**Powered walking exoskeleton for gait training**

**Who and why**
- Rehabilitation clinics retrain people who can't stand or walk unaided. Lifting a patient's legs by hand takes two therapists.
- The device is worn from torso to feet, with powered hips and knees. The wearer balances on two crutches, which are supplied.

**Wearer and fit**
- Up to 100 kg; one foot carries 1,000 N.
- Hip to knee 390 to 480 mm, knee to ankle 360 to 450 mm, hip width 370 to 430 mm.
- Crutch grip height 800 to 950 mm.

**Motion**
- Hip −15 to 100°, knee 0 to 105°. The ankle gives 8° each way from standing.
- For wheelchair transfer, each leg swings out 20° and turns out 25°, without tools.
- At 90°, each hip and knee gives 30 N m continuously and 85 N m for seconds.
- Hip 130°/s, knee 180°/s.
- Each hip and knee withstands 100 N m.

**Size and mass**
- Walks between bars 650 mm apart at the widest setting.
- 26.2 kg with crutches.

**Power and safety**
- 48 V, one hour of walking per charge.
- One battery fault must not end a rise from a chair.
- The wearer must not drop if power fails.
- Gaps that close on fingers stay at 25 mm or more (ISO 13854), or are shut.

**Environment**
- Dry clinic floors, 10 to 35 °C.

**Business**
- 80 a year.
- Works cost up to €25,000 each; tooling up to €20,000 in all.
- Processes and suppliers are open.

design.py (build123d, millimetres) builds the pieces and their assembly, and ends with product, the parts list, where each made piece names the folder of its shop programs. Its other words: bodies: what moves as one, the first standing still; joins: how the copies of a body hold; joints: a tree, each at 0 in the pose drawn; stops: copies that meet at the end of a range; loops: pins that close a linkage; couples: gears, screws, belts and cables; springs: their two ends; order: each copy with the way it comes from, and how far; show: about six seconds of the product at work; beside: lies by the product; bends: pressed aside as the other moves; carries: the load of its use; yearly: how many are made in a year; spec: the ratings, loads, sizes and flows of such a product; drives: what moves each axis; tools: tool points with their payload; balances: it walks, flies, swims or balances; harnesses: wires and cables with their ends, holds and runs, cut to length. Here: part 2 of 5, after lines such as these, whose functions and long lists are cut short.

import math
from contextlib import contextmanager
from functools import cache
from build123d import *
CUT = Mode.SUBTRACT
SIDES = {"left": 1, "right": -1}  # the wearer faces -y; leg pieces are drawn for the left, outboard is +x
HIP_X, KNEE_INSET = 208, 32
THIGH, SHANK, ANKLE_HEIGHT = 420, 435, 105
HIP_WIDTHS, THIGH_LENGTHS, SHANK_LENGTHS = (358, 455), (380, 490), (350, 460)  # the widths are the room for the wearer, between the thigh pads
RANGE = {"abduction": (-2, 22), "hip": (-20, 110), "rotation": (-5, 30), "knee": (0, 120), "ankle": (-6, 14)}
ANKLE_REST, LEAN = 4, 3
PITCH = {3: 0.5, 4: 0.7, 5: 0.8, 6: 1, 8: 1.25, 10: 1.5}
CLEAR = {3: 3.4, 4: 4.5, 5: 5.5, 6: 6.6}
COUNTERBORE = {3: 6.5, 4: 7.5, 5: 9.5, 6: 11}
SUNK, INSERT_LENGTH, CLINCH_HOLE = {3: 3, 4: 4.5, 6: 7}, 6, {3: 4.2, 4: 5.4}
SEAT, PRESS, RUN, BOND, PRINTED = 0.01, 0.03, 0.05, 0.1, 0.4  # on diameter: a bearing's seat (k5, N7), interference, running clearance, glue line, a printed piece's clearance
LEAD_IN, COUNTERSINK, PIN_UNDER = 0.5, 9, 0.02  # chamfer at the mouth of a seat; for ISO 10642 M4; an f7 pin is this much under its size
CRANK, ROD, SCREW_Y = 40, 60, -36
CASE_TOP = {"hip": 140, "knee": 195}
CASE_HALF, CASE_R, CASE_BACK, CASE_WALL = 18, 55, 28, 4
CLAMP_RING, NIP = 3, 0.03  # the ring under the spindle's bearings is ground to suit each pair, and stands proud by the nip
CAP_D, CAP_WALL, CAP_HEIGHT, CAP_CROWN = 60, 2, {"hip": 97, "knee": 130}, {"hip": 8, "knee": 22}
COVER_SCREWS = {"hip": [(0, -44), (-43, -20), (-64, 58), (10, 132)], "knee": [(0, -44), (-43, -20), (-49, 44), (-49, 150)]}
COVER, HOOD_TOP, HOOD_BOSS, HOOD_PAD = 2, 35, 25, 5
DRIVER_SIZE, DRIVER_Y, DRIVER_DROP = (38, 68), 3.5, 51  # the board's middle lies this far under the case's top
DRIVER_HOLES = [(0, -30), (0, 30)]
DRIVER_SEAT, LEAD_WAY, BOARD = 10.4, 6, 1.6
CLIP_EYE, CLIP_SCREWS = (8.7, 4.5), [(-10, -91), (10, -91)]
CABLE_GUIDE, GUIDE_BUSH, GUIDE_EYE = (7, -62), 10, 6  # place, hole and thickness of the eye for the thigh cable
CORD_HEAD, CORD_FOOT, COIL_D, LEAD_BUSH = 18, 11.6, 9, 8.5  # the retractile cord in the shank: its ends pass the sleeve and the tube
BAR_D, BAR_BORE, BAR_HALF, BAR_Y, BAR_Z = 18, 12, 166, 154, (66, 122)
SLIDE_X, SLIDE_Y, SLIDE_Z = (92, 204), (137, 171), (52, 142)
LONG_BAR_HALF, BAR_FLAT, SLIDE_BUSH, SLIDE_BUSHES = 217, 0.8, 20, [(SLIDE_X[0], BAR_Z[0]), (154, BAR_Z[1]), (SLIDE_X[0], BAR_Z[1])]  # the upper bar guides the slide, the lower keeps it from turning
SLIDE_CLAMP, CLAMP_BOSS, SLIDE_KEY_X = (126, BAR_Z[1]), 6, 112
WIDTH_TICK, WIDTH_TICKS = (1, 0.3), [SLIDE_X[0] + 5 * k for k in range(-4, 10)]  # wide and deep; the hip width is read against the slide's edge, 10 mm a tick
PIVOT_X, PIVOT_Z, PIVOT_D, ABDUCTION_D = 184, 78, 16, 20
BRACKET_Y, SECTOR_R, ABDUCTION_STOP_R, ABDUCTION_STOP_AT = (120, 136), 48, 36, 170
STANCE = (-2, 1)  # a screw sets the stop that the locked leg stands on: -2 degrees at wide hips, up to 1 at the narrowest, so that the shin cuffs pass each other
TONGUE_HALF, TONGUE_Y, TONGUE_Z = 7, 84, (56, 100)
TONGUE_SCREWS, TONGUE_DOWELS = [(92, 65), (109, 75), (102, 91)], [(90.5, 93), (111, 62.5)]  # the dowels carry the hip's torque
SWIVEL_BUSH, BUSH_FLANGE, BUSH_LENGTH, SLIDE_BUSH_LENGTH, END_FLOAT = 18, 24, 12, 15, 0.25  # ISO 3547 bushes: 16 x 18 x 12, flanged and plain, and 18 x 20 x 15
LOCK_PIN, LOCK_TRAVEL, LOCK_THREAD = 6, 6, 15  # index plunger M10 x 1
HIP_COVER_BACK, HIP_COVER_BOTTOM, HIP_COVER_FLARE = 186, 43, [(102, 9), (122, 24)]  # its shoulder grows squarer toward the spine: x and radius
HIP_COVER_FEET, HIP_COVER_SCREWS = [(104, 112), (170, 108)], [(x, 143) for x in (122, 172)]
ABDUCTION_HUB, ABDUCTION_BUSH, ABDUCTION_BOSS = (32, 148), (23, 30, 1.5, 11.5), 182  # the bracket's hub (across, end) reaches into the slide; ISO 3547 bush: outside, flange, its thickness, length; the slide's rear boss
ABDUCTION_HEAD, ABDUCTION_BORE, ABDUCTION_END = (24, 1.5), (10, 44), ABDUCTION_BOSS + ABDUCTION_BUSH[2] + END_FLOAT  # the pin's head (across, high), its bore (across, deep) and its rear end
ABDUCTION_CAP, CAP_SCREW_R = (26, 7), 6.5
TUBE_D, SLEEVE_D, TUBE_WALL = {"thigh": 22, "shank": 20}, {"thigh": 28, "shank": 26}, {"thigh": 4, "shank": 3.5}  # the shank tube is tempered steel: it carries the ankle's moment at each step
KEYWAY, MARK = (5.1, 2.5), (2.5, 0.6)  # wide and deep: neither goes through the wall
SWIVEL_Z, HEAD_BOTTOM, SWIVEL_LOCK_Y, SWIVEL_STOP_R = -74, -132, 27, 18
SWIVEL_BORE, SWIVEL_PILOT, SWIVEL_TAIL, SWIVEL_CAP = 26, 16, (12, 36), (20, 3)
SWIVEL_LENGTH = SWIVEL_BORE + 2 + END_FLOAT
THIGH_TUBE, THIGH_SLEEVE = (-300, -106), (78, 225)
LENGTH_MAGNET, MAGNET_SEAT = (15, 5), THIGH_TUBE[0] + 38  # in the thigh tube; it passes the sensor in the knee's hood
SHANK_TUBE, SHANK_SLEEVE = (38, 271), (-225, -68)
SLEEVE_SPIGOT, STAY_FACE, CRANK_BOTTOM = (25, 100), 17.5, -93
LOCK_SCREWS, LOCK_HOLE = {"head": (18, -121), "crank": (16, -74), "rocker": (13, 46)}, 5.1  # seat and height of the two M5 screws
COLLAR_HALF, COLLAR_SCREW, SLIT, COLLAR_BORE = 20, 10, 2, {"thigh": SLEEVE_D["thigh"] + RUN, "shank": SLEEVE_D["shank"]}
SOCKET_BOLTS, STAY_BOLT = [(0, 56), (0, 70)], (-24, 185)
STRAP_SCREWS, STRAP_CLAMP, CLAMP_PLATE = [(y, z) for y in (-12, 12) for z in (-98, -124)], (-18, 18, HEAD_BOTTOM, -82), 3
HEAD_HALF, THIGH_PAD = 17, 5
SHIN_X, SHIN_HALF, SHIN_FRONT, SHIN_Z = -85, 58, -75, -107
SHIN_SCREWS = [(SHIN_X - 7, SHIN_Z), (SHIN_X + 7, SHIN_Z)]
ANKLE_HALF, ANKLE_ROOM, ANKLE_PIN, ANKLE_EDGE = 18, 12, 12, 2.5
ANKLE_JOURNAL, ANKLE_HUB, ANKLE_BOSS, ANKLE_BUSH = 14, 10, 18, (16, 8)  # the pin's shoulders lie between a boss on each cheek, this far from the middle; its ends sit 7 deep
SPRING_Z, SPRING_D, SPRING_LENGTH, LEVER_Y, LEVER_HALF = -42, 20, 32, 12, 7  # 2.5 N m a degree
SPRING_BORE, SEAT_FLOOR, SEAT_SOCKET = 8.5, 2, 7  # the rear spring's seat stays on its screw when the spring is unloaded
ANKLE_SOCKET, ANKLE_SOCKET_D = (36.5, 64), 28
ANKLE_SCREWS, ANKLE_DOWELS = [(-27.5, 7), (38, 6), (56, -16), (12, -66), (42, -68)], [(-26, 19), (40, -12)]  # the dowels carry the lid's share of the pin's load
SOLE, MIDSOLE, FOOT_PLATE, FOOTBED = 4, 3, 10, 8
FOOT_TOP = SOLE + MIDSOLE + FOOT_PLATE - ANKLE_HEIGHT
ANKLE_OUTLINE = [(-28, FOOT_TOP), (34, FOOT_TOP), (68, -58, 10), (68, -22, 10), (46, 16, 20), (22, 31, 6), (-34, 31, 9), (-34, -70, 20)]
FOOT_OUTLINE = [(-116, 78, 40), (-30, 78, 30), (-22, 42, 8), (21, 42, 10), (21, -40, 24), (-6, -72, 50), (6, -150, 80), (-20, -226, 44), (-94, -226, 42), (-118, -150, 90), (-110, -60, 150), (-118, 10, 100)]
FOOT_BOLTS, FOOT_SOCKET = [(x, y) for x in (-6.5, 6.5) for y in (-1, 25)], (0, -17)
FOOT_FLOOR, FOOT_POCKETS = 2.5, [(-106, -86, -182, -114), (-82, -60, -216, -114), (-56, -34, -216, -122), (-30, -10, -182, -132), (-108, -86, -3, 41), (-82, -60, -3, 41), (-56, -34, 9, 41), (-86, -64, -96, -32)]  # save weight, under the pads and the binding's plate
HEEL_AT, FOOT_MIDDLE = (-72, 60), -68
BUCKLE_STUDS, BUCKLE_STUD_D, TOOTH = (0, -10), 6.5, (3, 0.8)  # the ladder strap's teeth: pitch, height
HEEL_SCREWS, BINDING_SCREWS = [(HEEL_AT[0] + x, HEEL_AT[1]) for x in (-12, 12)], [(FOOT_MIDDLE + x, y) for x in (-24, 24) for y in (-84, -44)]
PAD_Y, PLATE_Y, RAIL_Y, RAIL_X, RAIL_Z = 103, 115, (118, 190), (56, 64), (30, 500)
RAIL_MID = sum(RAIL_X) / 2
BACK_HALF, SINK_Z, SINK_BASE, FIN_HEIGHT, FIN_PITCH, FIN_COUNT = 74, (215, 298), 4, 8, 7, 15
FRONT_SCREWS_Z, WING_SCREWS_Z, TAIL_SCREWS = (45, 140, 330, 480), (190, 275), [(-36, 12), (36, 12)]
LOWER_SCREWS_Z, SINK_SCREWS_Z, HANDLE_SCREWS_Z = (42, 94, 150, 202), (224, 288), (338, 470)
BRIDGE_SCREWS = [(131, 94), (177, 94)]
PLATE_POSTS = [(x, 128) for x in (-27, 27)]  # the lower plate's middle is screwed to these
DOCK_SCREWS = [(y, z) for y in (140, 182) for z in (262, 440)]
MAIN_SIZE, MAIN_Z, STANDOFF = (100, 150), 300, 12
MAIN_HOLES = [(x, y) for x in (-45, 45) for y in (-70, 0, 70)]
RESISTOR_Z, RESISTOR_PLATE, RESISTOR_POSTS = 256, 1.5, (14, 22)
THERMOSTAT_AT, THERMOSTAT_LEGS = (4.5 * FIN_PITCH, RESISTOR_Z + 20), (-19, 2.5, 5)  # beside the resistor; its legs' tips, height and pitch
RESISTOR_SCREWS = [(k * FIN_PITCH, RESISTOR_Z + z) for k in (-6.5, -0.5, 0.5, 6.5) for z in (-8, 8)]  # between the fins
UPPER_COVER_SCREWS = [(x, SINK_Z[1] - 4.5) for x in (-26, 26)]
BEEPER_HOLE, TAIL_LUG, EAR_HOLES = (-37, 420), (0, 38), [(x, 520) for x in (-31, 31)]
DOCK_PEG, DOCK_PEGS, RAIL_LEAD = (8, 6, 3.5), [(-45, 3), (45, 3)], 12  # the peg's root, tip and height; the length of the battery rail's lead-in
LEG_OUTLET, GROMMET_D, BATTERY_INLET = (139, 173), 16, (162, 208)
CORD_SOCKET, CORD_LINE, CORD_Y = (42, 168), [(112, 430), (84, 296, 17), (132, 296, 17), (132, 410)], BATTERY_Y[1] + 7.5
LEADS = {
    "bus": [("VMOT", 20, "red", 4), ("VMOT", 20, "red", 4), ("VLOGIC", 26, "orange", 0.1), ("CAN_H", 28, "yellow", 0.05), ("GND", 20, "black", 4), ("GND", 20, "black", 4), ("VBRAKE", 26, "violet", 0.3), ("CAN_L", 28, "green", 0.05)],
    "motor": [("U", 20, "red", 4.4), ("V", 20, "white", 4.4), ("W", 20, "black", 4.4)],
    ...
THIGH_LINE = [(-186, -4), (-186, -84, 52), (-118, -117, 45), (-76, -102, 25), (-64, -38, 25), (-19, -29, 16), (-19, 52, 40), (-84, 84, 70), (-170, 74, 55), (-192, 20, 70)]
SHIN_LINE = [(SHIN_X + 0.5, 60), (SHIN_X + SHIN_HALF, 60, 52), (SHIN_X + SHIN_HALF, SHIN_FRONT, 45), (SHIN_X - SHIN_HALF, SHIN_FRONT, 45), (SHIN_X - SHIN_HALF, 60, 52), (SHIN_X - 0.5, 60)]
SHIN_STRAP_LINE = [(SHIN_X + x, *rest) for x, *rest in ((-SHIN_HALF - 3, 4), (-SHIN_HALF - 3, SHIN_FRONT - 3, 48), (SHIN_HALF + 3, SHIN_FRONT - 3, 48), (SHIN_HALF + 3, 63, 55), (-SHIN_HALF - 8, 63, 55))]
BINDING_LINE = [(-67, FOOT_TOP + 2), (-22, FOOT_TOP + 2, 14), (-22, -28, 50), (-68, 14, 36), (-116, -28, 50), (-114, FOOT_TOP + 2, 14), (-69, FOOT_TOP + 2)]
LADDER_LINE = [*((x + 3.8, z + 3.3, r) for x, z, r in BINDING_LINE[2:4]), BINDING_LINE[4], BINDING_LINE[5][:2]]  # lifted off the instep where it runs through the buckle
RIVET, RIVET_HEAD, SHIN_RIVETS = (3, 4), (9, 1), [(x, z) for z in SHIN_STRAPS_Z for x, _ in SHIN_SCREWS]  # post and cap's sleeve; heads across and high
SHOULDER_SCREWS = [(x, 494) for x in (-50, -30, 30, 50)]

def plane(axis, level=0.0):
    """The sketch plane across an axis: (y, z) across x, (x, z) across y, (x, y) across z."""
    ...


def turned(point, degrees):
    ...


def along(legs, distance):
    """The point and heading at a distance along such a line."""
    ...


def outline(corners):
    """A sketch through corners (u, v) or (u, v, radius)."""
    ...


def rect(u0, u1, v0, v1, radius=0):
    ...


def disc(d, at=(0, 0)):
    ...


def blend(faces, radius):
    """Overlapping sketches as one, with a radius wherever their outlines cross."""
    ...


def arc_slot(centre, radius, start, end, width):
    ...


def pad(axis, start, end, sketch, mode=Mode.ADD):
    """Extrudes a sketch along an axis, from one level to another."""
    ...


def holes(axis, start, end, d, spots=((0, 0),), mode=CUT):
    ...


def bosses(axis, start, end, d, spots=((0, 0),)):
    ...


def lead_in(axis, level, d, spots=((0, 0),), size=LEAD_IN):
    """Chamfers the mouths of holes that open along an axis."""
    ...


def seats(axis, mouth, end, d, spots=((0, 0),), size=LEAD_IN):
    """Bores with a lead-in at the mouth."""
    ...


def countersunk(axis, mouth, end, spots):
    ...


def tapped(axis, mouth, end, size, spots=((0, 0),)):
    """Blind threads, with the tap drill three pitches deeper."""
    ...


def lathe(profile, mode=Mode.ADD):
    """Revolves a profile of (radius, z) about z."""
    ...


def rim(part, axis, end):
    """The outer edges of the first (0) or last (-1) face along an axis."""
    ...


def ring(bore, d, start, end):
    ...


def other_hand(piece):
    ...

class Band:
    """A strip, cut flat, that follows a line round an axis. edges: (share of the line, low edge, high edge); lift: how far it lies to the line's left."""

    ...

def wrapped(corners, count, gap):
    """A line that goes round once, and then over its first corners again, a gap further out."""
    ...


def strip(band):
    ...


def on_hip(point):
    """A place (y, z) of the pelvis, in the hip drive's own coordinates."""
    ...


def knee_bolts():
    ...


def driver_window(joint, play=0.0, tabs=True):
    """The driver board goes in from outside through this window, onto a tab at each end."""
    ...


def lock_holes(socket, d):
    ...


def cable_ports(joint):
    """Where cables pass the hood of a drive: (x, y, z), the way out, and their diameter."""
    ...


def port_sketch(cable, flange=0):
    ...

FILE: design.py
@cache
def side_cover(joint, hood):
    """A drive's side plate, with the cone that runs up to the motor cap; the hood covers the cables' plugs and the joint's encoder."""
    top, middle, face = CASE_TOP[joint], CASE_TOP[joint] - DRIVER_DROP, CASE_HALF + COVER
    edge, back = CASE_R - 2, CASE_BACK - 2
    corners = [(-edge, -edge, edge), (back, -edge, back)]
    if joint == "knee":
        corners += [(back, 38, 4), (-10, 44, 3), (1, 104, 3), (1, top - 1)] if hood else [(back, top - 1, 5)]
        corners += [(-68, top - 1, 2), (-68, top - 14, 20), (-edge, top - 52, 30)]
    elif hood:
        corners += [(back, top - 1, 5), (-70, top - 1, 4), (-72, 50, 10), (-edge, 24, 20)]
    else:
        corners = [on_hip((92, -42, 24)), (back, -edge, back), (back, top - 1, 5), (-72, top - 1, 4), on_hip((BRACKET_Y[0] - 2, 108, 4)), on_hip((BRACKET_Y[0] - 2, 48, 60))]
    with BuildPart() as cone:
        with Locations((0, SCREW_Y, top - 16)):
            Cone(face - 1, CAP_D / 2, 30)
        split(bisect_by=plane("x", CASE_HALF + 1))
    with BuildPart() as cover:
        pad("x", CASE_HALF, face, outline(corners))
        if hood:
            bottom = min(at[2] for at, _, _ in cable_ports(joint).values())
            pad("x", face, HOOD_TOP, rect(-39, 1, bottom - 1, middle + 22, 3))
            fillet(rim(cover, Axis.X, -1), 2.5)
            pad("x", face, HOOD_BOSS, outline([(-26.5, -33, 22), (23, -33, 22), (23, 33, 20), (-17.5, 33, 4), (-17.5, bottom + 1), (-26.5, bottom + 1)]))
            if joint == "knee":
                pad("x", CASE_HALF - COVER, CASE_HALF - PRINTED, driver_window(joint, PRINTED, tabs=False))  # shuts the window behind the thigh's sleeve
                pad("x", CASE_HALF - COVER, CASE_HALF, rect(-12, 1, middle - 34, middle + 34))
            pad("x", CASE_HALF - COVER, HOOD_TOP - COVER, rect(-37, -1, bottom + 1, middle + 20, 1), CUT)
            pad("x", CASE_HALF, HOOD_BOSS - COVER, outline([(-25, -31, 20), (21, -31, 20), (21, 31, 18), (-19, 31, 6), (-19, bottom + 6), (-25, bottom + 6)]), CUT)
            for (x, y, z), way, d in cable_ports(joint).values():
                level, spot = (z, (x, y)) if way == "-z" else (y, (x, z))
                pad(way[1], level - COVER / 2, level + COVER / 2, Pos(*spot) * port_sketch(d), CUT)
        elif joint == "knee":
            holes("x", CASE_HALF, face, 12, knee_bolts())
        add(cone.part)
        holes("x", CASE_HALF, face, CLEAR[3], COVER_SCREWS[joint])
    return cover.part


def make_hip_hood_left():
    return side_cover("hip", True)


def make_hip_hood_right():
    return other_hand(make_hip_hood_left())


def make_hood_pad():
    middle = CASE_TOP["hip"] - DRIVER_DROP
    with BuildPart() as cushion:  # on the hip's hood, which stands nearest the wearer
        pad("x", -HOOD_PAD / 2, HOOD_PAD / 2, rect(-36, -2, middle - 24, middle + 19, 3))
    return cushion.part


def make_knee_hood_left():
    return side_cover("knee", True)


def make_knee_hood_right():
    return other_hand(make_knee_hood_left())


def make_hip_side_plate_right():
    return side_cover("hip", False)


def make_hip_side_plate_left():
    return other_hand(make_hip_side_plate_right())


def make_knee_side_plate_right():
    return side_cover("knee", False)


def make_knee_side_plate_left():
    return other_hand(make_knee_side_plate_right())


def bare_board(size, spots, corner=3):
    with BuildPart() as board:
        pad("z", 0, BOARD, rect(-size[0] / 2, size[0] / 2, -size[1] / 2, size[1] / 2, corner))
        holes("z", 0, BOARD, 3.2, spots)
    return board.part


def nets_of(lead):
    return [wire[0] for wire in LEADS[lead]]


def make_driver_board():
    return bare_board(DRIVER_SIZE, DRIVER_HOLES)


# ================================================================ Thigh and shank

def swivel_stops():
    """The two holes for the rotation's stop pin: the left leg takes the first, the right the second."""
    return [turned((0, -SWIVEL_STOP_R), -side * sum(RANGE["rotation"]) / 2) for side in SIDES.values()]


def make_thigh_head():
    top, back = SWIVEL_Z - 1, LOCK_SCREWS["head"][0]
    with BuildPart() as head:
        pad("z", HEAD_BOTTOM, top, rect(-HEAD_HALF, HEAD_HALF, -back, back, 3))
        pad("z", top - 23, top, rect(-HEAD_HALF, HEAD_HALF, -24, back, 3))
        pad("z", top - LOCK_THREAD + 0.5, top, blend([rect(-HEAD_HALF, HEAD_HALF, -24, back, 3), rect(-8, 8, 0, SWIVEL_LOCK_Y + 9, 7.5)], 3.5))
        seats("z", top, top - SWIVEL_BORE, SWIVEL_BUSH)
        holes("z", THIGH_TUBE[1], top - SWIVEL_BORE, SWIVEL_CAP[0] + 0.5)
        seats("z", HEAD_BOTTOM, THIGH_TUBE[1], TUBE_D["thigh"])
        lock_holes("head", LOCK_HOLE)
        holes("z", top - LOCK_THREAD, top, 10, [(0, SWIVEL_LOCK_Y)])
        seats("z", top, top - 12, 5 - PRESS, swivel_stops())
        for side in SIDES.values():
            tapped("x", side * HEAD_HALF, side * 8.5, 4, STRAP_SCREWS)
        tapped("y", -24, -16, 4, CLIP_SCREWS)
    return head.part


def make_swivel_pin():
    """Pressed into the crank on two diameters, up to the step between them; the screw through its bore holds the cap under the thigh head."""
    tail, pilot, r, bore = (SWIVEL_TAIL[0] + PRESS) / 2, (PIVOT_D + 2 * PRESS) / 2, (PIVOT_D - RUN) / 2, CLEAR[6] / 2
    tip, end = -SWIVEL_TAIL[1], SWIVEL_LENGTH
    with BuildPart() as pin:
        lathe([(bore, tip), (tail - 1, tip), (tail, tip + 1), (tail, -SWIVEL_PILOT), (pilot - 0.7, -SWIVEL_PILOT), (pilot, 0.7 - SWIVEL_PILOT), (pilot, -0.5), (r, 0), (r, end - 0.5), (r - 0.5, end), (bore, end)])
    return pin.part


def make_swivel_cap():
    return ring(CLEAR[6], SWIVEL_CAP[0], 0, SWIVEL_CAP[1])


def make_thrust_washer():
    return ring(PIVOT_D + 0.3, SWIVEL_CAP[0], 0, 1)


def key_slot(link):
    """The ends of the key's way along a tube: they end the adjustment."""
    if link == "thigh":
        return [THIGH_SLEEVE[1] - COLLAR_SCREW - length for length in reversed(THIGH_LENGTHS)]
    return [SHANK_SLEEVE[0] + COLLAR_SCREW + length for length in SHANK_LENGTHS]


def scale_marks(link):
    low = key_slot(link)[0] + (30 if link == "thigh" else -30)
    return [(0, low + 10 * k) for k in range(1, 11)]


def sliding_tube(link, span, socket):
    """One diameter from end to end, so that there is no step where it leaves its socket."""
    r, (low, high), half = TUBE_D[link] / 2, key_slot(link), KEYWAY[0] / 2
    with BuildPart() as tube:
        bosses("z", *span, 2 * r - BOND)
        holes("z", *span, 2 * (r - TUBE_WALL[link]))
        pad("y", -r, KEYWAY[1] - r, rect(-half, half, low - half, high + half, half), CUT)
        for side in SIDES.values():
            holes("x", side * r, side * (r - MARK[1]), MARK[0], scale_marks(link))  # the length is read by these
        lock_holes(socket, 5)
        if link == "thigh":
            holes("z", span[0], MAGNET_SEAT, LENGTH_MAGNET[0])
    return tube.part


def make_thigh_tube():
    return sliding_tube("thigh", THIGH_TUBE, "head")


def make_shank_tube():
    return sliding_tube("shank", SHANK_TUBE, "rocker")


def make_thigh_sleeve():
    (bottom, top), (spigot, shoulder), d = THIGH_SLEEVE, SLEEVE_SPIGOT, SLEEVE_D["thigh"]
    with BuildPart() as sleeve:
        bosses("z", shoulder, top, d)
        bosses("z", bottom, shoulder, spigot - BOND)
        holes("z", bottom, top, TUBE_D["thigh"])
        holes("y", -d, 0, CLEAR[5], [(0, top - COLLAR_SCREW)])
        holes("x", -d, d, 5, [(0, STAY_BOLT[1])])
    return sleeve.part


def make_shank_sleeve():
    (bottom, top), d = SHANK_SLEEVE, SLEEVE_D["shank"]
    with BuildPart() as sleeve:
        bosses("z", bottom, top, d - RUN)
        holes("z", bottom, top, TUBE_D["shank"])
        holes("y", -d, 0, CLEAR[5], [(0, bottom + COLLAR_SCREW)])
        lock_holes("crank", 5)
    return sleeve.part


def pinch_y(link):
    return SLEEVE_D[link] / 2 + 7


def pinch(link, levels, half):
    """Slits a collar at the back, for M5 screws across the slit."""
    spots = [(pinch_y(link), z) for z in levels]
    pad("z", -half, half, rect(-SLIT / 2, SLIT / 2, 0, 40), CUT)
    holes("x", 0, 20, CLEAR[5], spots)
    holes("x", 7, 20, COUNTERBORE[5], spots)
    holes("x", -20, 0, 5, spots)


def collar(link):
    """Grips the sleeve below z = 0 and the sliding tube above."""
    r = SLEEVE_D[link] / 2 + 3
    with BuildPart() as part:
        pad("z", -COLLAR_HALF, COLLAR_HALF, blend([disc(2 * r), rect(-8, 8, -r - 4, pinch_y(link) + 6, 2)], 4.5))
        holes("z", -COLLAR_HALF, 0, COLLAR_BORE[link])
        holes("z", 0, COLLAR_HALF, TUBE_D[link] - RUN)
        pinch(link, (-COLLAR_SCREW, COLLAR_SCREW), COLLAR_HALF)
        holes("y", -r - 4, 0, 5, [(0, -COLLAR_SCREW)])
    return part.part


def make_thigh_collar():
    return collar("thigh")


def make_shank_collar():
    return collar("shank")


def make_sleeve_socket():
    face = CASE_HALF - KNEE_INSET
    with BuildPart() as socket:
        pad("y", -16, 16, outline([(face, 47), (2, 47, 5), (17, 72, 12), (17, SLEEVE_SPIGOT[1]), (face, SLEEVE_SPIGOT[1])]))
        seats("z", SLEEVE_SPIGOT[1], THIGH_SLEEVE[0] - 0.5, SLEEVE_SPIGOT[0])
        tapped("x", face, face + 11, 6, SOCKET_BOLTS)
        with Locations(*[plane("x", face + 11 + 3 * PITCH[6]) * Pos(*spot, 0.45) for spot in SOCKET_BOLTS]):
            Cone(2.5, 0, 0.9, mode=CUT)  # the drill's point, close under the seat
    return socket.part


def make_sleeve_stay():
    face = CASE_HALF - KNEE_INSET
    with BuildPart() as stay:
        pad("z", -9, 9, outline([(face, -31), (STAY_FACE, -31), (STAY_FACE, 17, 12), (-16.5, 17, 15), (-16.5, -3.5), (face, -6.5, 2.5)]))
        pad("z", -GUIDE_EYE / 2, GUIDE_EYE / 2, outline([(-6, -28), (-6, -31), (-1, -31, 2.5), (-1, CABLE_GUIDE[1] - 8, 7.5), (15, CABLE_GUIDE[1] - 8, 7.5), (STAY_FACE, -31), (STAY_FACE, -28)]))
        holes("z", -9, 9, SLEEVE_D["thigh"] + BOND)
        holes("x", 0, STAY_FACE, LOCK_HOLE)
        tapped("x", face, face + 13, 6, [(STAY_BOLT[0], 0)])
        holes("z", -9, 9, GUIDE_BUSH, [CABLE_GUIDE])  # the thigh cable slides through here
        pad("z", -9, 9, Pos(*CABLE_GUIDE) * rect(-3.2, 3.2, -10, 0), CUT)  # it is laid in from the side, and the split bush shuts the gap
    return stay.part


COIL_ENDS = (LOCK_SCREWS["rocker"][1] + 4 - SHANK, LOCK_SCREWS["crank"][1] - 4)


def cord_end(socket, *steps):
    """Each step is a diameter, from and to."""
    face, z = LOCK_SCREWS[socket]
    with BuildPart() as part:
        for d, start, end in steps:
            bosses("z", start, end, d)
        for side in SIDES.values():
            holes("y", side * (face - 8.6), side * face, LOCK_HOLE, [(0, z)])
    return part.part


def make_shin_arm():
    front = SHIN_FRONT - 1.5
    with BuildPart() as arm:
        pad("z", -14, 14, blend([disc(32), outline([(-12, -24), (12, -24), (12, 0), (8, 0), (8, pinch_y("shank") + 6, 2), (-8, pinch_y("shank") + 6, 2), (-8, 0), (-12, 0)])], 4.5))
        pad("z", -22, 22, rect(-12, 12, -24, -16 - RUN))  # keys the arm on the crank's flat, either way up
        pad("z", -7, 7, outline([(12, -24), (4, front - 12, 56), (SHIN_X - 14, front - 12, 5), (SHIN_X - 14, front), (-7, front, 45), (-12, -24)]))
        holes("z", -14, 14, SLEEVE_D["shank"])
        pinch("shank", (0,), 14)
        holes("y", front - 12, front, 4, [(x, 0) for x, _ in SHIN_SCREWS])
    return arm.part


SHIN_SHELL = Band("z", SHIN_LINE, 3, [(0.37, SHIN_Z - 44, SHIN_Z + 44), (0.42, SHIN_Z - 62, SHIN_Z + 62), (0.58, SHIN_Z - 62, SHIN_Z + 62), (0.63, SHIN_Z - 44, SHIN_Z + 44)])
SHIN_PAD_EDGES = [(0.27, SHIN_Z - 56, SHIN_Z + 54), (0.35, SHIN_Z - 82, SHIN_Z + 72), (0.65, SHIN_Z - 82, SHIN_Z + 72), (0.73, SHIN_Z - 56, SHIN_Z + 54)]
SHIN_PAD, SHIN_PAD_COVER = Band("z", SHIN_LINE, 6, SHIN_PAD_EDGES, lift=-4.5), Band("z", SHIN_LINE, 2, SHIN_PAD_EDGES, lift=-8.5)
# Each leg strap is fast to the frame, is drawn tight round the limb and laps itself by 190. Hook tape lines that lap and carries the tab; loop tape runs on beyond it.
# With 80 of lap left, a shin strap closes on girths of 320 to 520, a thigh strap on 500 to 690
SHIN_WRAP, THIGH_WRAP = wrapped(SHIN_STRAP_LINE, 3, 5), wrapped(THIGH_LINE, 4, 6)
SHIN_STRAP = Band("z", SHIN_WRAP, 3, [(0, -25, 25), (0.68, -25, 25)])
SHIN_TAB = Band("z", SHIN_WRAP, 3, [(0.681, -25, 25), (0.81, -24, 24), (0.835, -10, 10)])
SHIN_FASTENER = Band("z", SHIN_WRAP, 1, [(0.58, -19, 19), (0.82, -19, 19)], lift=2)
SHIN_PILE = Band("z", SHIN_WRAP, 1, [(0, -19, 19), (0.4, -19, 19)], lift=-2)
THIGH_STRAP = Band("z", THIGH_WRAP, 4, [(0, -228, -174), (0.18, -220, -166), (0.265, -200, -144), (0.345, -166, -82), (0.385, -166, -82), (0.46, -184, -128), (0.68, -228, -174), (0.8, -224, -170)])  # runs unbroken under its clamp plate
THIGH_TAB = Band("z", THIGH_WRAP, 4, [(0.801, -224, -170), (0.87, -220, -166), (0.905, -213, -161), (0.92, -201, -169)])
THIGH_FASTENER = Band("z", THIGH_WRAP, 1, [(0.685, -220, -182), (0.865, -212, -174), (0.91, -205, -167)], lift=2.5)
THIGH_PILE = Band("z", THIGH_WRAP, 1, [(0, -220, -182), (0.18, -212, -174), (0.265, -191, -153)], lift=-2.5)


def make_shin_shell():
    with BuildPart() as shell:
        add(strip(SHIN_SHELL))
        countersunk("y", SHIN_FRONT + SHIN_SHELL.thickness / 2, SHIN_FRONT - 3, SHIN_SCREWS)
        holes("y", SHIN_FRONT + 3, SHIN_FRONT - 3, RIVET[0] + 0.2, SHIN_RIVETS)
    return shell.part


def make_shin_pad():
    return strip(SHIN_PAD)


def make_shin_pad_cover():
    return strip(SHIN_PAD_COVER)


def riveted(band, d):
    """Only the first turn is punched."""
    with BuildPart() as part:
        add(strip(band))
        holes("y", SHIN_FRONT, SHIN_FRONT - 6, d, [(x, 0) for x, _ in SHIN_SCREWS])
    return part.part


def make_shin_strap():
    return riveted(SHIN_STRAP, RIVET[1])


def rivet_half(d, length, bore=0):
    with BuildPart() as half:
        bosses("z", 0, RIVET_HEAD[1], RIVET_HEAD[0])
        bosses("z", -length, 0, d)
        if bore:
            holes("z", -length, 0, bore)
    return half.part


def make_shin_strap_tab():
    return strip(SHIN_TAB)


@cache
def make_thigh_strap_left():
    with BuildPart() as strap:
        add(strip(THIGH_STRAP))
        holes("x", -24, -14, CLEAR[4], STRAP_SCREWS)
    return strap.part


def make_thigh_strap_right():
    return other_hand(make_thigh_strap_left())


def clamp_plate(sketch, spots):
    with BuildPart() as plate:
        pad("z", 0, CLAMP_PLATE, sketch)
        countersunk("z", CLAMP_PLATE, 0, spots)
    return plate.part


def make_strap_plate():
    return clamp_plate(rect(*STRAP_CLAMP, 4), STRAP_SCREWS)


def make_thigh_pad():
    with BuildPart() as cushion:  # over the strap's plate
        pad("z", CLAMP_PLATE, CLAMP_PLATE + THIGH_PAD, rect(*STRAP_CLAMP, 4))
    return cushion.part


def make_thigh_strap_tab_left():
    return strip(THIGH_TAB)


def make_thigh_strap_tab_right():
    return other_hand(make_thigh_strap_tab_left())


# ================================================================ Ankle and foot

SPRING_SEATS = [LEVER_Y + side * (LEVER_HALF + SPRING_LENGTH - 1) for side in (-1, 1)]  # each spring is squeezed by 1 at rest


def make_ankle_housing():
    back, front = ([turned((y, z), angle) for z in span] for y, span, angle in ((12, (40, 16), RANGE["ankle"][0]), (-12, (26, 44), RANGE["ankle"][1])))  # the rocker stops on these
    (y0, y1), top, bottom = SPRING_SEATS, SPRING_Z + 14, SPRING_Z - 14
    rear = y1 + SEAT_FLOOR + SEAT_SOCKET + 0.5
    room = [back[0], (*back[1], 2), (24, 4, 6), (32, top, 3), (rear, top, 3.5), (rear, bottom, 3.5), (-8, bottom, 3), (-8, -68, 4), (y0, -68, 4), (y0, top + 4, 6), (-22, 14, 5), (*front[0], 1), front[1]]
    with BuildPart() as housing:
        pad("x", -ANKLE_HALF, ANKLE_ROOM, outline(ANKLE_OUTLINE))
        chamfer(rim(housing, Axis.X, 0), ANKLE_EDGE)
        pad("x", -ANKLE_ROOM, ANKLE_ROOM, outline(room), CUT)
        pad("x", -ANKLE_ROOM - 3, 0, rect(-22, -13, -64, -14, 4), CUT)  # the sensor's lead passes the spring
        bosses("x", -ANKLE_ROOM, -ANKLE_HUB, ANKLE_BOSS)
        seats("x", -ANKLE_HUB, 1 - ANKLE_HALF, ANKLE_PIN, size=0.3)
        seats("x", ANKLE_ROOM, ANKLE_HALF - 16, 5 - PRESS, ANKLE_DOWELS)
        tapped("x", ANKLE_ROOM, ANKLE_ROOM - 10, 4, ANKLE_SCREWS)
        holes("y", y1, 80, 8, [(0, SPRING_Z)])
        tapped("z", FOOT_TOP, FOOT_TOP + 12, 5, FOOT_BOLTS)
        holes("z", FOOT_TOP, -60, 11, [FOOT_SOCKET])
    return housing.part


def make_ankle_lid():
    with BuildPart() as lid:
        pad("x", ANKLE_ROOM, ANKLE_HALF, outline(ANKLE_OUTLINE))
        chamfer(rim(lid, Axis.X, -1), ANKLE_EDGE)
        bosses("x", ANKLE_HUB, ANKLE_ROOM, ANKLE_BOSS)
        seats("x", ANKLE_HUB, ANKLE_HALF - 1, ANKLE_PIN, size=0.3)
        seats("x", ANKLE_ROOM, ANKLE_HALF, 5 + SEAT, ANKLE_DOWELS)
        holes("x", 0, ANKLE_HALF, CLEAR[4], ANKLE_SCREWS)
    return lid.part


def make_ankle_pin():
    """Pressed into the housing up to its shoulder; the lid slides over the other end."""
    end, tight, free, r = ANKLE_HALF - 1.2, (ANKLE_PIN + PRESS) / 2, (ANKLE_PIN - SEAT) / 2, (ANKLE_JOURNAL - PIN_UNDER) / 2
    with BuildPart() as pin:
        lathe([(0, -end), (tight - 0.3, -end), (tight, 0.3 - end), (tight, -ANKLE_HUB), (r, -ANKLE_HUB), (r, ANKLE_HUB - RUN), (free, ANKLE_HUB - RUN), (free, end - 0.3), (free - 0.3, end), (0, end)])
    return pin.part


def make_ankle_rocker():
    half, (y0, y1), tip = ANKLE_ROOM - 0.3, (LEVER_Y - LEVER_HALF, LEVER_Y + LEVER_HALF), SPRING_Z - SPRING_D / 2
    lever = [turned(corner, -ANKLE_REST) for corner in ((y0, -22, 6), (y0, tip, 2), (y1, tip, 2), (y1, -18, 10))]
    with BuildPart() as rocker:
        pad("x", -half, half, outline([(-12, -8, 11), *lever, (12, 4, 10), (12, ANKLE_SOCKET[0]), (-12, ANKLE_SOCKET[0])]))
        bosses("z", *ANKLE_SOCKET, ANKLE_SOCKET_D)
        seats("z", ANKLE_SOCKET[1], SHANK_TUBE[0], TUBE_D["shank"])
        lock_holes("rocker", LOCK_HOLE)
        for side in SIDES.values():
            holes("y", side * LOCK_SCREWS["rocker"][0], side * 20, 10, [(0, LOCK_SCREWS["rocker"][1])])
        for side in SIDES.values():
            seats("x", side * half, side * (ANKLE_HUB - 0.1), ANKLE_BOSS + 1, size=0.8)
            seats("x", side * (ANKLE_HUB - 0.1), 0, ANKLE_BUSH[0])
        holes("z", 10, SHANK_TUBE[0], CORD_FOOT + BOND)  # foot sensor's lead
        holes("y", -12, 0, 9, [(0, 15)])
    return rocker.part


def make_ankle_cowl():
    """Runs from the housing's section up to the shank tube."""
    rows = ((39, ANKLE_HALF, 23, 9), (52, 17, 19, 13), (64, 15.6, 16, 15), (70, 12, 12.2, 11.8))  # height, half width, half depth, corner
    with BuildPart() as cowl:
        loft([plane("z", z) * rect(-x, x, -y, y, r) for z, x, y, r in rows])
        holes("z", *ANKLE_SOCKET, ANKLE_SOCKET_D + PRINTED)
        holes("z", 0, 80, TUBE_D["shank"] + PRINTED)
        holes("y", -30, 30, 10, [(0, LOCK_SCREWS["rocker"][1])])
    return cowl.part


def make_spring_seat():
    """Its spigot stands in the spring, and its socket goes over the adjusting screw."""
    back = -SEAT_FLOOR - SEAT_SOCKET
    with BuildPart() as seat:
        lathe([(0, 8), (SPRING_BORE / 2 - 1, 8), (SPRING_BORE / 2, 7), (SPRING_BORE / 2, 0), (SPRING_D / 2, 0), (SPRING_D / 2, back), (0, back)])
        holes("z", back, -SEAT_FLOOR, 8.2)
    return seat.part


def sensor_sketch(margin):
    """Heel and toe zones, and the tail that joins them to the socket."""
    m = margin
    return blend([disc(44 + 2 * m, (-72, 30)), disc(60 + 2 * m, (-57, -165)), rect(-72 - m, -62 + m, -160, 25), rect(-67, 6 + m, -23 - m, -11 + m, 2)], 3)

@cache
def make_foot_plate_left():
    bottom = FOOT_TOP - FOOT_PLATE
    with BuildPart() as plate:
        pad("z", bottom, FOOT_TOP, outline(FOOT_OUTLINE))
        for pocket in FOOT_POCKETS:
            pad("z", bottom + FOOT_FLOOR, FOOT_TOP, rect(*pocket, 9), CUT)
        holes("z", bottom, FOOT_TOP, CLEAR[5], FOOT_BOLTS)
        holes("z", bottom, FOOT_TOP, 11, [FOOT_SOCKET])
        holes("z", bottom, FOOT_TOP, 4, HEEL_SCREWS + BINDING_SCREWS)
    return plate.part


def make_foot_plate_right():
    return other_hand(make_foot_plate_left())


def make_sole():
    with BuildPart() as sole:
        pad("z", -SOLE / 2, SOLE / 2, outline(FOOT_OUTLINE))
        holes("z", -SOLE, SOLE, 10.5, FOOT_BOLTS)  # the foot comes off with its sole on
    return sole.part


def make_midsole():
    with BuildPart() as midsole:
        pad("z", -MIDSOLE / 2, MIDSOLE / 2, outline(FOOT_OUTLINE))
        pad("z", -MIDSOLE, MIDSOLE, sensor_sketch(1), CUT)
        holes("z", -MIDSOLE, MIDSOLE, 10.5, FOOT_BOLTS)
        holes("z", -MIDSOLE, MIDSOLE, 5, HEEL_SCREWS + BINDING_SCREWS)
    return midsole.part


@cache
def make_foot_sensor_left():
    top = FOOT_TOP - FOOT_PLATE
    with BuildPart() as sensor:
        pad("z", top - MIDSOLE, top, sensor_sketch(0))
        bosses("z", top, FOOT_TOP, 9, [FOOT_SOCKET])
    return sensor.part


def footbed(zone):
    """A firm pad that carries the shoe above the binding's plate and the heel cup's screws."""
    with BuildPart() as bed:
        pad("z", -FOOTBED / 2, FOOTBED / 2, outline(FOOT_OUTLINE))
        pad("z", -FOOTBED, FOOTBED, zone, Mode.INTERSECT)
    return bed.part


def make_toe_pad():
    return footbed(rect(-130, 30, -240, -107))


def make_heel_pad():
    return footbed(rect(-113, -26, -7, HEEL_AT[1] - 15, 4))


def make_binding_plate():
    return clamp_plate(rect(-32, 32, -100, -28, 4), [(x - FOOT_MIDDLE, y) for x, y in BINDING_SCREWS])


def make_heel_cup():
    with BuildPart() as cup:
        pad("z", 0, 30, outline([(-42, -14), (-42, 16, 30), (42, 16, 30), (42, -14)]))
        pad("y", -20, 20, outline([(-44, 0), (44, 0), (40, 14, 6), (20, 16, 4), (16, 30, 6), (-16, 30, 6), (-20, 16, 4), (-40, 14, 6)]), Mode.INTERSECT)
        pad("z", 3, 30, outline([(-38, -20), (-38, 12, 26), (38, 12, 26), (38, -20)]), CUT)
        holes("z", 0, 3, CLEAR[4], [(x - HEEL_AT[0], 0) for x, _ in HEEL_SCREWS])
    return cup.part


OUTER_BINDING = Band("y", BINDING_LINE, 4, [(0, -104, -24), (0.17, -106, -14), (0.32, -98, -12), (0.43, -76, -16), (0.49, -76, -16)])
INNER_BINDING = Band("y", BINDING_LINE, 4, [(0.5, -76, -16), (0.57, -76, -16), (0.68, -98, -8), (0.83, -106, -8), (1, -104, -24)])
LADDER_STRAP = Band("y", LADDER_LINE, 1.5, [(0.04, -58, -34), (0.82, -58, -34)], lift=-2.75)
BUCKLE_HOLES = [Location(OUTER_BINDING.frame(0.4 * OUTER_BINDING.length + x, -46)) * Rot(180, 0, 0) * Pos(0, 0, OUTER_BINDING.thickness / 2) for x in BUCKLE_STUDS]  # on the instep's outer flank
BUCKLE_SEAT = BUCKLE_HOLES[0]


@cache
def binding_flap(band):
    with BuildPart() as binding:
        add(strip(band))
        holes("z", FOOT_TOP - 1, FOOT_TOP + 6, CLEAR[4], BINDING_SCREWS)
        with Locations(*BUCKLE_HOLES):
            Cylinder(BUCKLE_STUD_D / 2, 14, mode=CUT)
    return binding.part


def make_outer_binding_left():
    return binding_flap(OUTER_BINDING)


def make_outer_binding_right():
    return other_hand(make_outer_binding_left())


def make_inner_binding_left():
    return binding_flap(INNER_BINDING)


def make_inner_binding_right():
    return other_hand(make_inner_binding_left())


@cache
def make_ladder_strap():
    band, (pitch, high) = LADDER_STRAP, TOOTH
    back, teeth = [], []
    for k in range(int((band.end - band.start) / pitch) + 1):
        at, heading = along(band.legs, band.start + pitch * k)
        out = Vector(heading.Y, -heading.X)
        back.append(at - out * band.thickness / 2)
        teeth += [at + out * (band.thickness + rise) / 2 for rise in (high, -high)]
    with BuildPart() as strap:
        pad("y", *band.edges(band.start), Face(Wire.make_polygon(teeth[1:-1] + back[::-1])))
    return strap.part


def make_ratchet_buckle():
    with BuildPart() as buckle:
        pad("y", -15, 15, outline([(-14, 0), (14, 0), (16, 13, 3), (-4, 12, 8), (-14, 9, 2)]))
        pad("y", -11, 11, rect(-8, 4, 5, 16), CUT)
        pad("y", -12.2, 12.2, outline([(-20, 4.9), (4, 4.9), (20, 2), (20, 7.2), (-20, 7.2)]), CUT)  # the strap's way
        pad("y", -11, 11, rect(-11.5, -8, 5.6, 8))  # pawl
        pad("x", 5, 8, outline([(-11, 9), (11, 9), (9, 34, 7), (-9, 34, 7)]))  # lever
        holes("x", 5, 8, 9, [(0, 26)])
        add(BUCKLE_SEAT.inverse() * make_ladder_strap(), mode=CUT)
        with Locations(*[BUCKLE_SEAT.inverse() * hole * Pos(0, 0, -0.5) for hole in BUCKLE_HOLES]):
            Cylinder(BUCKLE_STUD_D / 2, 6)  # studs
        holes("z", -3.5, 5, 4)
    return buckle.part


# ================================================================ Pelvis

def width_travel():
    inset = HEAD_HALF + THIGH_STRAP.thickness + CLAMP_PLATE + THIGH_PAD
    return [width / 2 + inset - HIP_X for width in HIP_WIDTHS]


def make_width_bar():
    low, high = (SLIDE_KEY_X + travel for travel in width_travel())
    with BuildPart() as bar:
        bosses("x", -BAR_HALF, BAR_HALF, BAR_D - PIN_UNDER)
        holes("x", -BAR_HALF, BAR_HALF, BAR_BORE)
        for a, b in ((low, high), (-high, -low)):
            pad("z", 0, BAR_D, rect(a - 2.05, b + 2.05, -2.05, 2.05, 2.05), CUT)  # ends the slide's travel
    return bar.part


def bar_flats():
    low, high = (SLIDE_CLAMP[0] + travel for travel in width_travel())
    return [(low, high), (-high, -low)]


def make_long_width_bar():
    with BuildPart() as bar:
        bosses("x", -LONG_BAR_HALF, LONG_BAR_HALF, BAR_D - PIN_UNDER)
        holes("x", -LONG_BAR_HALF, LONG_BAR_HALF, BAR_BORE)
        for a, b in bar_flats():
            pad("z", BAR_D / 2 - BAR_FLAT, BAR_D, rect(a - 5, b + 5, -5, 5, 5), CUT)  # the clamp screw bears here, and leaves no mark where the bushes run
        with Locations(*[(side * x, -BAR_D / 2, 0) for side in SIDES.values() for x in WIDTH_TICKS]):
            Box(WIDTH_TICK[0], 2 * WIDTH_TICK[1], BAR_D, mode=CUT)
    return bar.part


def make_pelvis_bridge():
    with BuildPart() as bridge:
        pad("y", RAIL_Y[0] + 6, RAIL_Y[1] - 6, rect(-RAIL_X[0], RAIL_X[0], BAR_Z[0] - 13, BAR_Z[1] + 13))
        pad("y", *RAIL_Y, rect(-38, 38, BAR_Z[0] + 13, BAR_Z[1] - 13, 9), CUT)
        for z0, z1 in ((0, BAR_Z[0] + 18), (BAR_Z[1] - 18, 200)):
            pad("y", RAIL_Y[0], BAR_Y - 13, rect(-60, 60, z0, z1), CUT)
            pad("y", BAR_Y + 17, RAIL_Y[1], rect(-60, 60, z0, z1), CUT)
        bosses("y", BAR_Y + 17, RAIL_Y[1], 10, PLATE_POSTS)
        tapped("y", RAIL_Y[1], RAIL_Y[1] - 8, 3, PLATE_POSTS)
        seats("x", RAIL_X[0], -RAIL_X[0], BAR_D, [(BAR_Y, z) for z in BAR_Z])
        holes("y", BAR_Y, RAIL_Y[1], 6, [(0, z) for z in BAR_Z])
        for side in SIDES.values():
            tapped("x", side * RAIL_X[0], side * (RAIL_X[0] - 13), 5, BRIDGE_SCREWS)
    return bridge.part


def abduction_stop(abduction=0):
    """The stop pin's place on the slide, or against the bracket at an angle."""
    x, z = turned((ABDUCTION_STOP_R, 0), ABDUCTION_STOP_AT - abduction)
    return PIVOT_X + x, PIVOT_Z + z


@cache
def make_hip_slide_left():
    (x0, x1), (y0, y1), (z0, z1) = SLIDE_X, SLIDE_Y, SLIDE_Z
    pivot, floor = [(PIVOT_X, PIVOT_Z)], ABDUCTION_HUB[1] + ABDUCTION_BUSH[2]
    with BuildPart() as slide:
        pad("y", y0, y1, outline([(x0, z0), (x1, z0, 14), (x1, z1, 4), (PIVOT_X - 16, z1), (PIVOT_X - 24, z1 - 6, 10), (x0, z1 - 6)]))
        pad("y", BRACKET_Y[0] - 1, y0, rect(PIVOT_X - 10, PIVOT_X + 10, z1 - LOCK_THREAD, z1))  # carries the lock pin
        bosses("y", y1, y1 + CLAMP_BOSS, 16, [SLIDE_CLAMP])
        bosses("y", y1, ABDUCTION_BOSS, ABDUCTION_HUB[0] + 2, pivot)
        for (x, z), end in zip(SLIDE_BUSHES, (BAR_HALF - width_travel()[0] + 0.5, x1)):
            holes("x", x0, end, BAR_D + 0.5, [(BAR_Y, z)])
            seats("x", x0, x + SLIDE_BUSH_LENGTH, SLIDE_BUSH, [(BAR_Y, z)])
        pad("y", y0 + 4, y1, rect(112, 138, 81, 107, 9), CUT)  # saves weight
        holes("z", z1 - LOCK_THREAD, z1, 10, [(PIVOT_X, sum(BRACKET_Y) / 2)])
        holes("y", BAR_Y, y1 + CLAMP_BOSS, 8, [SLIDE_CLAMP])
        holes("y", BAR_Y, y1, 4, [(SLIDE_KEY_X, BAR_Z[0])])
        seats("y", y0, floor, ABDUCTION_HUB[0] + 1, pivot)
        seats("y", floor, ABDUCTION_BOSS, ABDUCTION_BUSH[0], pivot)
        lead_in("y", ABDUCTION_BOSS, ABDUCTION_BUSH[0], pivot)
        seats("y", y0, y0 + 26, 8 - PRESS, [abduction_stop()])
        tapped("z", z0, z0 + 7, 3, HIP_COVER_SCREWS)
    return slide.part


def make_hip_slide_right():
    return other_hand(make_hip_slide_left())


@cache
def make_hip_bracket_left():
    pivot, (low, high) = (PIVOT_X, PIVOT_Z), RANGE["abduction"]
    half, middle, (stop_x, stop_z) = TONGUE_HALF + NIP, sum(BRACKET_Y) / 2, abduction_stop(STANCE[0])  # the case's halves close on the tongue before they meet
    float_from, float_to = (round(SECTOR_R * math.radians(angle), 1) for angle in STANCE)
    with BuildPart() as bracket:
        pad("y", *BRACKET_Y, disc(2 * SECTOR_R, pivot))
        pad("y", *BRACKET_Y, rect(0, HIP_X + 14, TONGUE_Z[0] - 4, 200), Mode.INTERSECT)
        pad("y", *BRACKET_Y, outline([pivot, (PIVOT_X - SECTOR_R, PIVOT_Z), (PIVOT_X - SECTOR_R, TONGUE_Z[0] - 4, 5), (PIVOT_X, TONGUE_Z[0] - 4)]))
        pad("x", HIP_X - half, HIP_X + half, outline([(BRACKET_Y[0], TONGUE_Z[0]), (BRACKET_Y[0], TONGUE_Z[1]), (TONGUE_Y, TONGUE_Z[1], 5), (TONGUE_Y, TONGUE_Z[0], 5)]))
        holes("x", HIP_X - half, HIP_X + half, CLEAR[6], TONGUE_SCREWS)
        seats("x", HIP_X + half, HIP_X - half, 5 - PRESS, TONGUE_DOWELS)
        bosses("y", BRACKET_Y[1], ABDUCTION_HUB[1], ABDUCTION_HUB[0], [pivot])  # the hip's torque bends the pin, so its seat is 26.5 long
        seats("y", BRACKET_Y[0] + ABDUCTION_HEAD[1], ABDUCTION_HUB[1], ABDUCTION_D, [pivot])
        holes("y", BRACKET_Y[0], BRACKET_Y[0] + ABDUCTION_HEAD[1], ABDUCTION_HEAD[0] + 1, [pivot])
        pad("y", *BRACKET_Y, arc_slot(pivot, ABDUCTION_STOP_R, ABDUCTION_STOP_AT - high, ABDUCTION_STOP_AT - low, 8.1), CUT)  # adduction and abduction stops
        holes("z", 0, stop_z, 8, [(stop_x, middle)])  # for the screw that sets the stance
        holes("z", PIVOT_Z + SECTOR_R - 7, 200, LOCK_PIN + 0.1 + float_to - float_from, [(PIVOT_X + (float_from + float_to) / 2, middle)])  # locked, the leg stays between that screw and the lock pin
    return bracket.part


def make_hip_bracket_right():
    return other_hand(make_hip_bracket_left())


def cap_screws():
    return [turned((0, CAP_SCREW_R), 120 * k) for k in range(3)]


def make_abduction_pin():
    (head_d, head), seat, r = ABDUCTION_HEAD, (ABDUCTION_D + 2 * PRESS) / 2, (ABDUCTION_D - RUN) / 2
    step, end = ABDUCTION_HUB[1] - BRACKET_Y[0], ABDUCTION_END - BRACKET_Y[0]
    with BuildPart() as pin:
        lathe([(0, 0), (head_d / 2, 0), (head_d / 2, head), (seat, head), (seat, step - 0.5), (r, step), (r, end - 0.5), (r - 0.5, end), (0, end)])
        holes("z", 0, ABDUCTION_BORE[1], ABDUCTION_BORE[0])
        tapped("z", end, end - 10, 3, cap_screws())
    return pin.part


def make_abduction_cap():
    d, height = ABDUCTION_CAP
    with BuildPart() as cap:
        bosses("z", 0, height, d)
        chamfer(rim(cap, Axis.Z, -1), 1)
        holes("z", 0, height, CLEAR[3], cap_screws())
        holes("z", height - SUNK[3], height, COUNTERBORE[3], cap_screws())
    return cap.part


@cache
def make_hip_cover_left():
    (x0, x1), front, back = SLIDE_X, SLIDE_Y[0], HIP_COVER_BACK

    def section(x, wall, top_r):
        return plane("x", x) * outline([(front - 20, HIP_COVER_BOTTOM + wall), (back - 4 - wall, HIP_COVER_BOTTOM + wall, 14 - wall), (back + 1 - wall, 96, 200), (back - 5 - wall, 155 - wall, top_r - wall), (front - 20, 155 - wall)])

    def skin(wall):
        with BuildPart() as solid:
            (inner_x, inner_r), (outer_x, outer_r) = HIP_COVER_FLARE
            loft([section(x0 + 0.5 - wall, wall, inner_r), section(inner_x, wall, inner_r), section(outer_x, wall, outer_r), section(x1 + 18 - wall, wall, outer_r)], ruled=True)
            fillet([e for e in rim(solid, Axis.X, -1) if e.center().Y > front - 19], 11 - wall)
            split(bisect_by=plane("y", front - wall), keep=Keep.BOTTOM)
        return solid.part

    with BuildPart() as cover:
        add(skin(0))
        with Locations(Pos(PIVOT_X, back, PIVOT_Z) * Rot(-90, 0, 0)):
            Cone(23, 17, 8)
        add(skin(2.5), mode=CUT)
        bosses("y", SLIDE_Y[1], back - 2.5, 10, HIP_COVER_FEET)
        bosses("z", HIP_COVER_BOTTOM + 1, SLIDE_Z[0], 10, HIP_COVER_SCREWS)
        holes("z", HIP_COVER_BOTTOM, SLIDE_Z[0], CLEAR[3], HIP_COVER_SCREWS)
        holes("z", HIP_COVER_BOTTOM, SLIDE_Z[0] - 2, COUNTERBORE[3], HIP_COVER_SCREWS)
        holes("y", front, back + 5, ABDUCTION_CAP[0] + 1, [(PIVOT_X, PIVOT_Z)])
        holes("y", front, ABDUCTION_END + 0.5, ABDUCTION_HUB[0] + 3, [(PIVOT_X, PIVOT_Z)])
        holes("y", front, back + 5, 8, [SLIDE_CLAMP])  # the key reaches the width clamp
        pad("z", 145, 160, rect(PIVOT_X - 11, PIVOT_X + 11, front - 9, front + 6, 5), CUT)  # finger room at the lock
    return cover.part


def make_hip_cover_right():
    return other_hand(make_hip_cover_left())


def make_lock_body():
    with BuildPart() as body:
        bosses("z", -LOCK_THREAD, 0, 10)
        with BuildSketch():
            RegularPolygon(6, 6, major_radius=False)
        extrude(amount=5)
        holes("z", -LOCK_THREAD, 5, LOCK_PIN + RUN)
    return body.part


def make_lock_pin():
    r, tip = LOCK_PIN / 2, -LOCK_THREAD - LOCK_TRAVEL
    with BuildPart() as pin:
        lathe([(0, tip), (r - 0.5, tip), (r, tip + 0.5), (r, 5), (5, 5), (5, 11), (7.5, 13), (7.5, 18, 2), (0, 18)])
    return pin.part


def flanged_bush(bore, d, flange_d, flange, length):
    with BuildPart() as bush:
        bosses("z", flange - length, 0, d)
        bosses("z", 0, flange, flange_d)
        holes("z", -length, flange, bore)
    return bush.part


# ================================================================ Back unit

def on_rails(levels):
    return [(side * RAIL_MID, z) for side in SIDES.values() for z in levels]


def make_spine_rail():
    half, (y0, y1) = (RAIL_X[1] - RAIL_X[0]) / 2, RAIL_Y
    with BuildPart() as rail:
        pad("x", -half, half, rect(y0, y1, *RAIL_Z))
        for z0, z1, inset in ((237, 254, 13), (270, 346, 15), (354, 432, 13)):
            pad("x", -half, half, rect(y0 + inset, y1 - 16, z0, z1, 8), CUT)  # behind the battery docks
        for side in SIDES.values():
            for pocket in (rect(y0 + 15, y1 - 16, 448, 494, 5), rect(y0 + 15, y1 - 12, 138, 162, 5), rect(y0 + 32, y1 - 12, 166, 194, 5), rect(y0 + 15, y1 - 12, 35, 51, 5)):
                pad("x", side, side * half, pocket, CUT)
        holes("x", -half, half, BAR_D + 0.2, [(BAR_Y, z) for z in BAR_Z])
        holes("x", -half, half, CLEAR[5], BRIDGE_SCREWS)
        holes("x", -half, half, 4, DOCK_SCREWS)
        holes("x", -half, half, GROMMET_D, [LEG_OUTLET])
        pad("x", -half, half, rect(BATTERY_INLET[0] - 22, BATTERY_INLET[0] + 10, BATTERY_INLET[1] - 10, BATTERY_INLET[1] + 18, 5), CUT)
        tapped("y", y0, y0 + 10, 4, [(0, z) for z in FRONT_SCREWS_Z + WING_SCREWS_Z])
        tapped("y", y1, y1 - 8, 3, [(0, z) for z in LOWER_SCREWS_Z])
        tapped("y", y1, y1 - 12, 4, [(0, z) for z in SINK_SCREWS_Z + HANDLE_SCREWS_Z])
    return rail.part


def make_back_plate():
    half = [(86, -10, 8), (66, 46, 20), (66, 186, 14), (112, 236, 20), (112, 440, 30), (70, 476, 16), (70, 528, 10), (22, 528, 8), (18, 516, 3)]
    with BuildPart() as plate:
        pad("y", PLATE_Y, RAIL_Y[0], outline(half + [(-x, z, r) for x, z, r in reversed(half)]))
        for window in (rect(72, 100, 246, 436, 12), rect(-100, -72, 246, 436, 12)):
            pad("y", PLATE_Y, RAIL_Y[0], window, CUT)  # only in the wings: between the rails the plate shuts the electronics off from the wearer
        holes("y", PLATE_Y, RAIL_Y[0], CLEAR[4], on_rails(FRONT_SCREWS_Z + WING_SCREWS_Z) + TAIL_SCREWS + EAR_HOLES)
        holes("y", PLATE_Y, RAIL_Y[0], CLINCH_HOLE[4], SHOULDER_SCREWS)
        holes("y", PLATE_Y, RAIL_Y[0], CLINCH_HOLE[3], [(x, MAIN_Z + z) for x, z in MAIN_HOLES])
    return plate.part


def make_lower_plate():
    half = [(RAIL_X[1] + 1, RAIL_Z[0], 4), (RAIL_X[1] + 1, 164, 30), (BACK_HALF, 190, 30), (BACK_HALF, SINK_Z[0] - 0.5, 1)]
    with BuildPart() as plate:
        pad("y", RAIL_Y[1], RAIL_Y[1] + 2, outline(half + [(-x, z, r) for x, z, r in reversed(half)]))
        holes("y", RAIL_Y[1], RAIL_Y[1] + 2, CLEAR[3], [*on_rails(LOWER_SCREWS_Z), *PLATE_POSTS, TAIL_LUG])
    return plate.part


def make_heat_sink():
    base, tips = RAIL_Y[1] + SINK_BASE, RAIL_Y[1] + SINK_BASE + FIN_HEIGHT
    with BuildPart() as sink:
        pad("y", RAIL_Y[1], base, rect(-BACK_HALF, BACK_HALF, *SINK_Z, 2))
        with Locations(Plane((0, (base + tips) / 2, sum(SINK_Z) / 2 - 2))):
            with GridLocations(FIN_PITCH, 1, FIN_COUNT, 1):
                Box(2.5, FIN_HEIGHT, 70)
        holes("y", RAIL_Y[1], base, CLEAR[4], on_rails(SINK_SCREWS_Z))
        holes("y", RAIL_Y[1], base, 3, [*RESISTOR_SCREWS, THERMOSTAT_AT])
        holes("y", RAIL_Y[1], base, CLEAR[3], UPPER_COVER_SCREWS)
    return sink.part


def make_brake_resistor():
    face = RAIL_Y[1] - RESISTOR_PLATE
    with BuildPart() as resistor:
        pad("y", face, RAIL_Y[1], rect(-50, 50, RESISTOR_Z - 13, RESISTOR_Z + 13, 2))
        holes("y", face, RAIL_Y[1], 3.2, RESISTOR_SCREWS)
        bosses("y", face - 5, face, 2, [(x, RESISTOR_Z) for x in RESISTOR_POSTS])  # terminals
    return resistor.part


def make_thermostat():
    """In a TO-220 case, its screw on z."""
    tip, height, pitch = THERMOSTAT_LEGS
    with BuildPart() as thermostat:
        pad("z", 0, RESISTOR_PLATE, rect(-13, 3, -5, 5))
        pad("z", 0, 4.5, rect(-13, -3.5, -5, 5))
        holes("z", 0, RESISTOR_PLATE, 3.6)
        for side in SIDES.values():
            pad("x", tip, -13, Pos(side * pitch / 2, height) * rect(-0.6, 0.6, -0.3, 0.3))
    return thermostat.part


def make_tail_cover():
    y0, y1 = RAIL_Y

    def sections(wall):
        return [plane("z", z) * outline([(wall - x, y0 + wall), (x - wall, y0 + wall), (x - wall, y - wall, r - wall), (wall - x, y - wall, r - wall)]) for z, x, y, r in ((wall - 12, 46, y1 - 14, 14), (RAIL_Z[0] - 0.3, 65, y1 + 2, 5))]

    with BuildPart() as tail:
        loft(sections(0))
        loft(sections(3), mode=CUT)
        bosses("y", y0, y0 + 10, 11, TAIL_SCREWS)
        holes("y", y0, y0 + 8, 5, TAIL_SCREWS)
        pad("x", -6, 6, outline([(y1 - 8, 12), (y1, RAIL_Z[0] - 3), (y1, TAIL_LUG[1] + 5), (y1 - 8, TAIL_LUG[1] + 5)]))  # lug behind the lower plate
        holes("y", y1 - 8, y1, 4, [TAIL_LUG])
    return tail.part


def make_upper_cover():
    y0, y1, bottom, top = RAIL_Y[0] + 0.3, RAIL_Y[1], SINK_Z[1] + 0.5, RAIL_Z[1] + 3

    def bulge(wall):
        rows = ((y1 + 2.5, 50, 346, 482, 24), (y1 + 13, 43, 356, 472, 20))
        return [plane("y", y - wall) * rect(wall - x, x - wall, z0 + wall, z1 - wall, r - wall) for y, x, z0, z1, r in rows]

    with BuildPart() as cover:
        pad("x", -BACK_HALF, BACK_HALF, outline([(y1, bottom), (y1 + 3, bottom), (y1 + 3, top, 3), (y0, top), (y0, RAIL_Z[1]), (y1, RAIL_Z[1])]))
        loft(bulge(0))
        fillet(rim(cover, Axis.Y, -1), 4)
        loft([plane("y", y) * rect(-x, x, z0, z1, r) for y, x, z0, z1, r in ((y1 + 12, 31, 366, 462, 9), (y1 + 18, 26, 374, 458, 6))])  # over the radio's aerial
        fillet(rim(cover, Axis.Y, -1), 3)
        loft(bulge(2.5), mode=CUT)
        pad("y", y1, y1 + 15.5, rect(-24, 24, 376, 456, 4), CUT)
        holes("y", y1, y1 + 3, CLEAR[4], on_rails(HANDLE_SCREWS_Z))
        for x, z in UPPER_COVER_SCREWS:
            pad("y", y1 - 8, y1, rect(x - 5, x + 5, z - 5, bottom + 8, 3))  # lugs behind the heat sink
        holes("y", y1 - 8, y1, 4, UPPER_COVER_SCREWS)
        holes("y", y1, y1 + 14, 5, [BEEPER_HOLE])
        holes("z", RAIL_Z[1], top, 12 + PRINTED, [CORD_SOCKET])
    return cover.part


def dock_pegs(frame, play=0, mode=Mode.ADD):
    """Two cones find the controller's place, and keep it from sliding or turning on its magnets"""
    root, tip, height = (size + play for size in DOCK_PEG)
    with Locations(*[frame * Pos(*spot, height / 2) for spot in DOCK_PEGS]):
        Cone(root / 2, tip / 2, height, mode=mode)
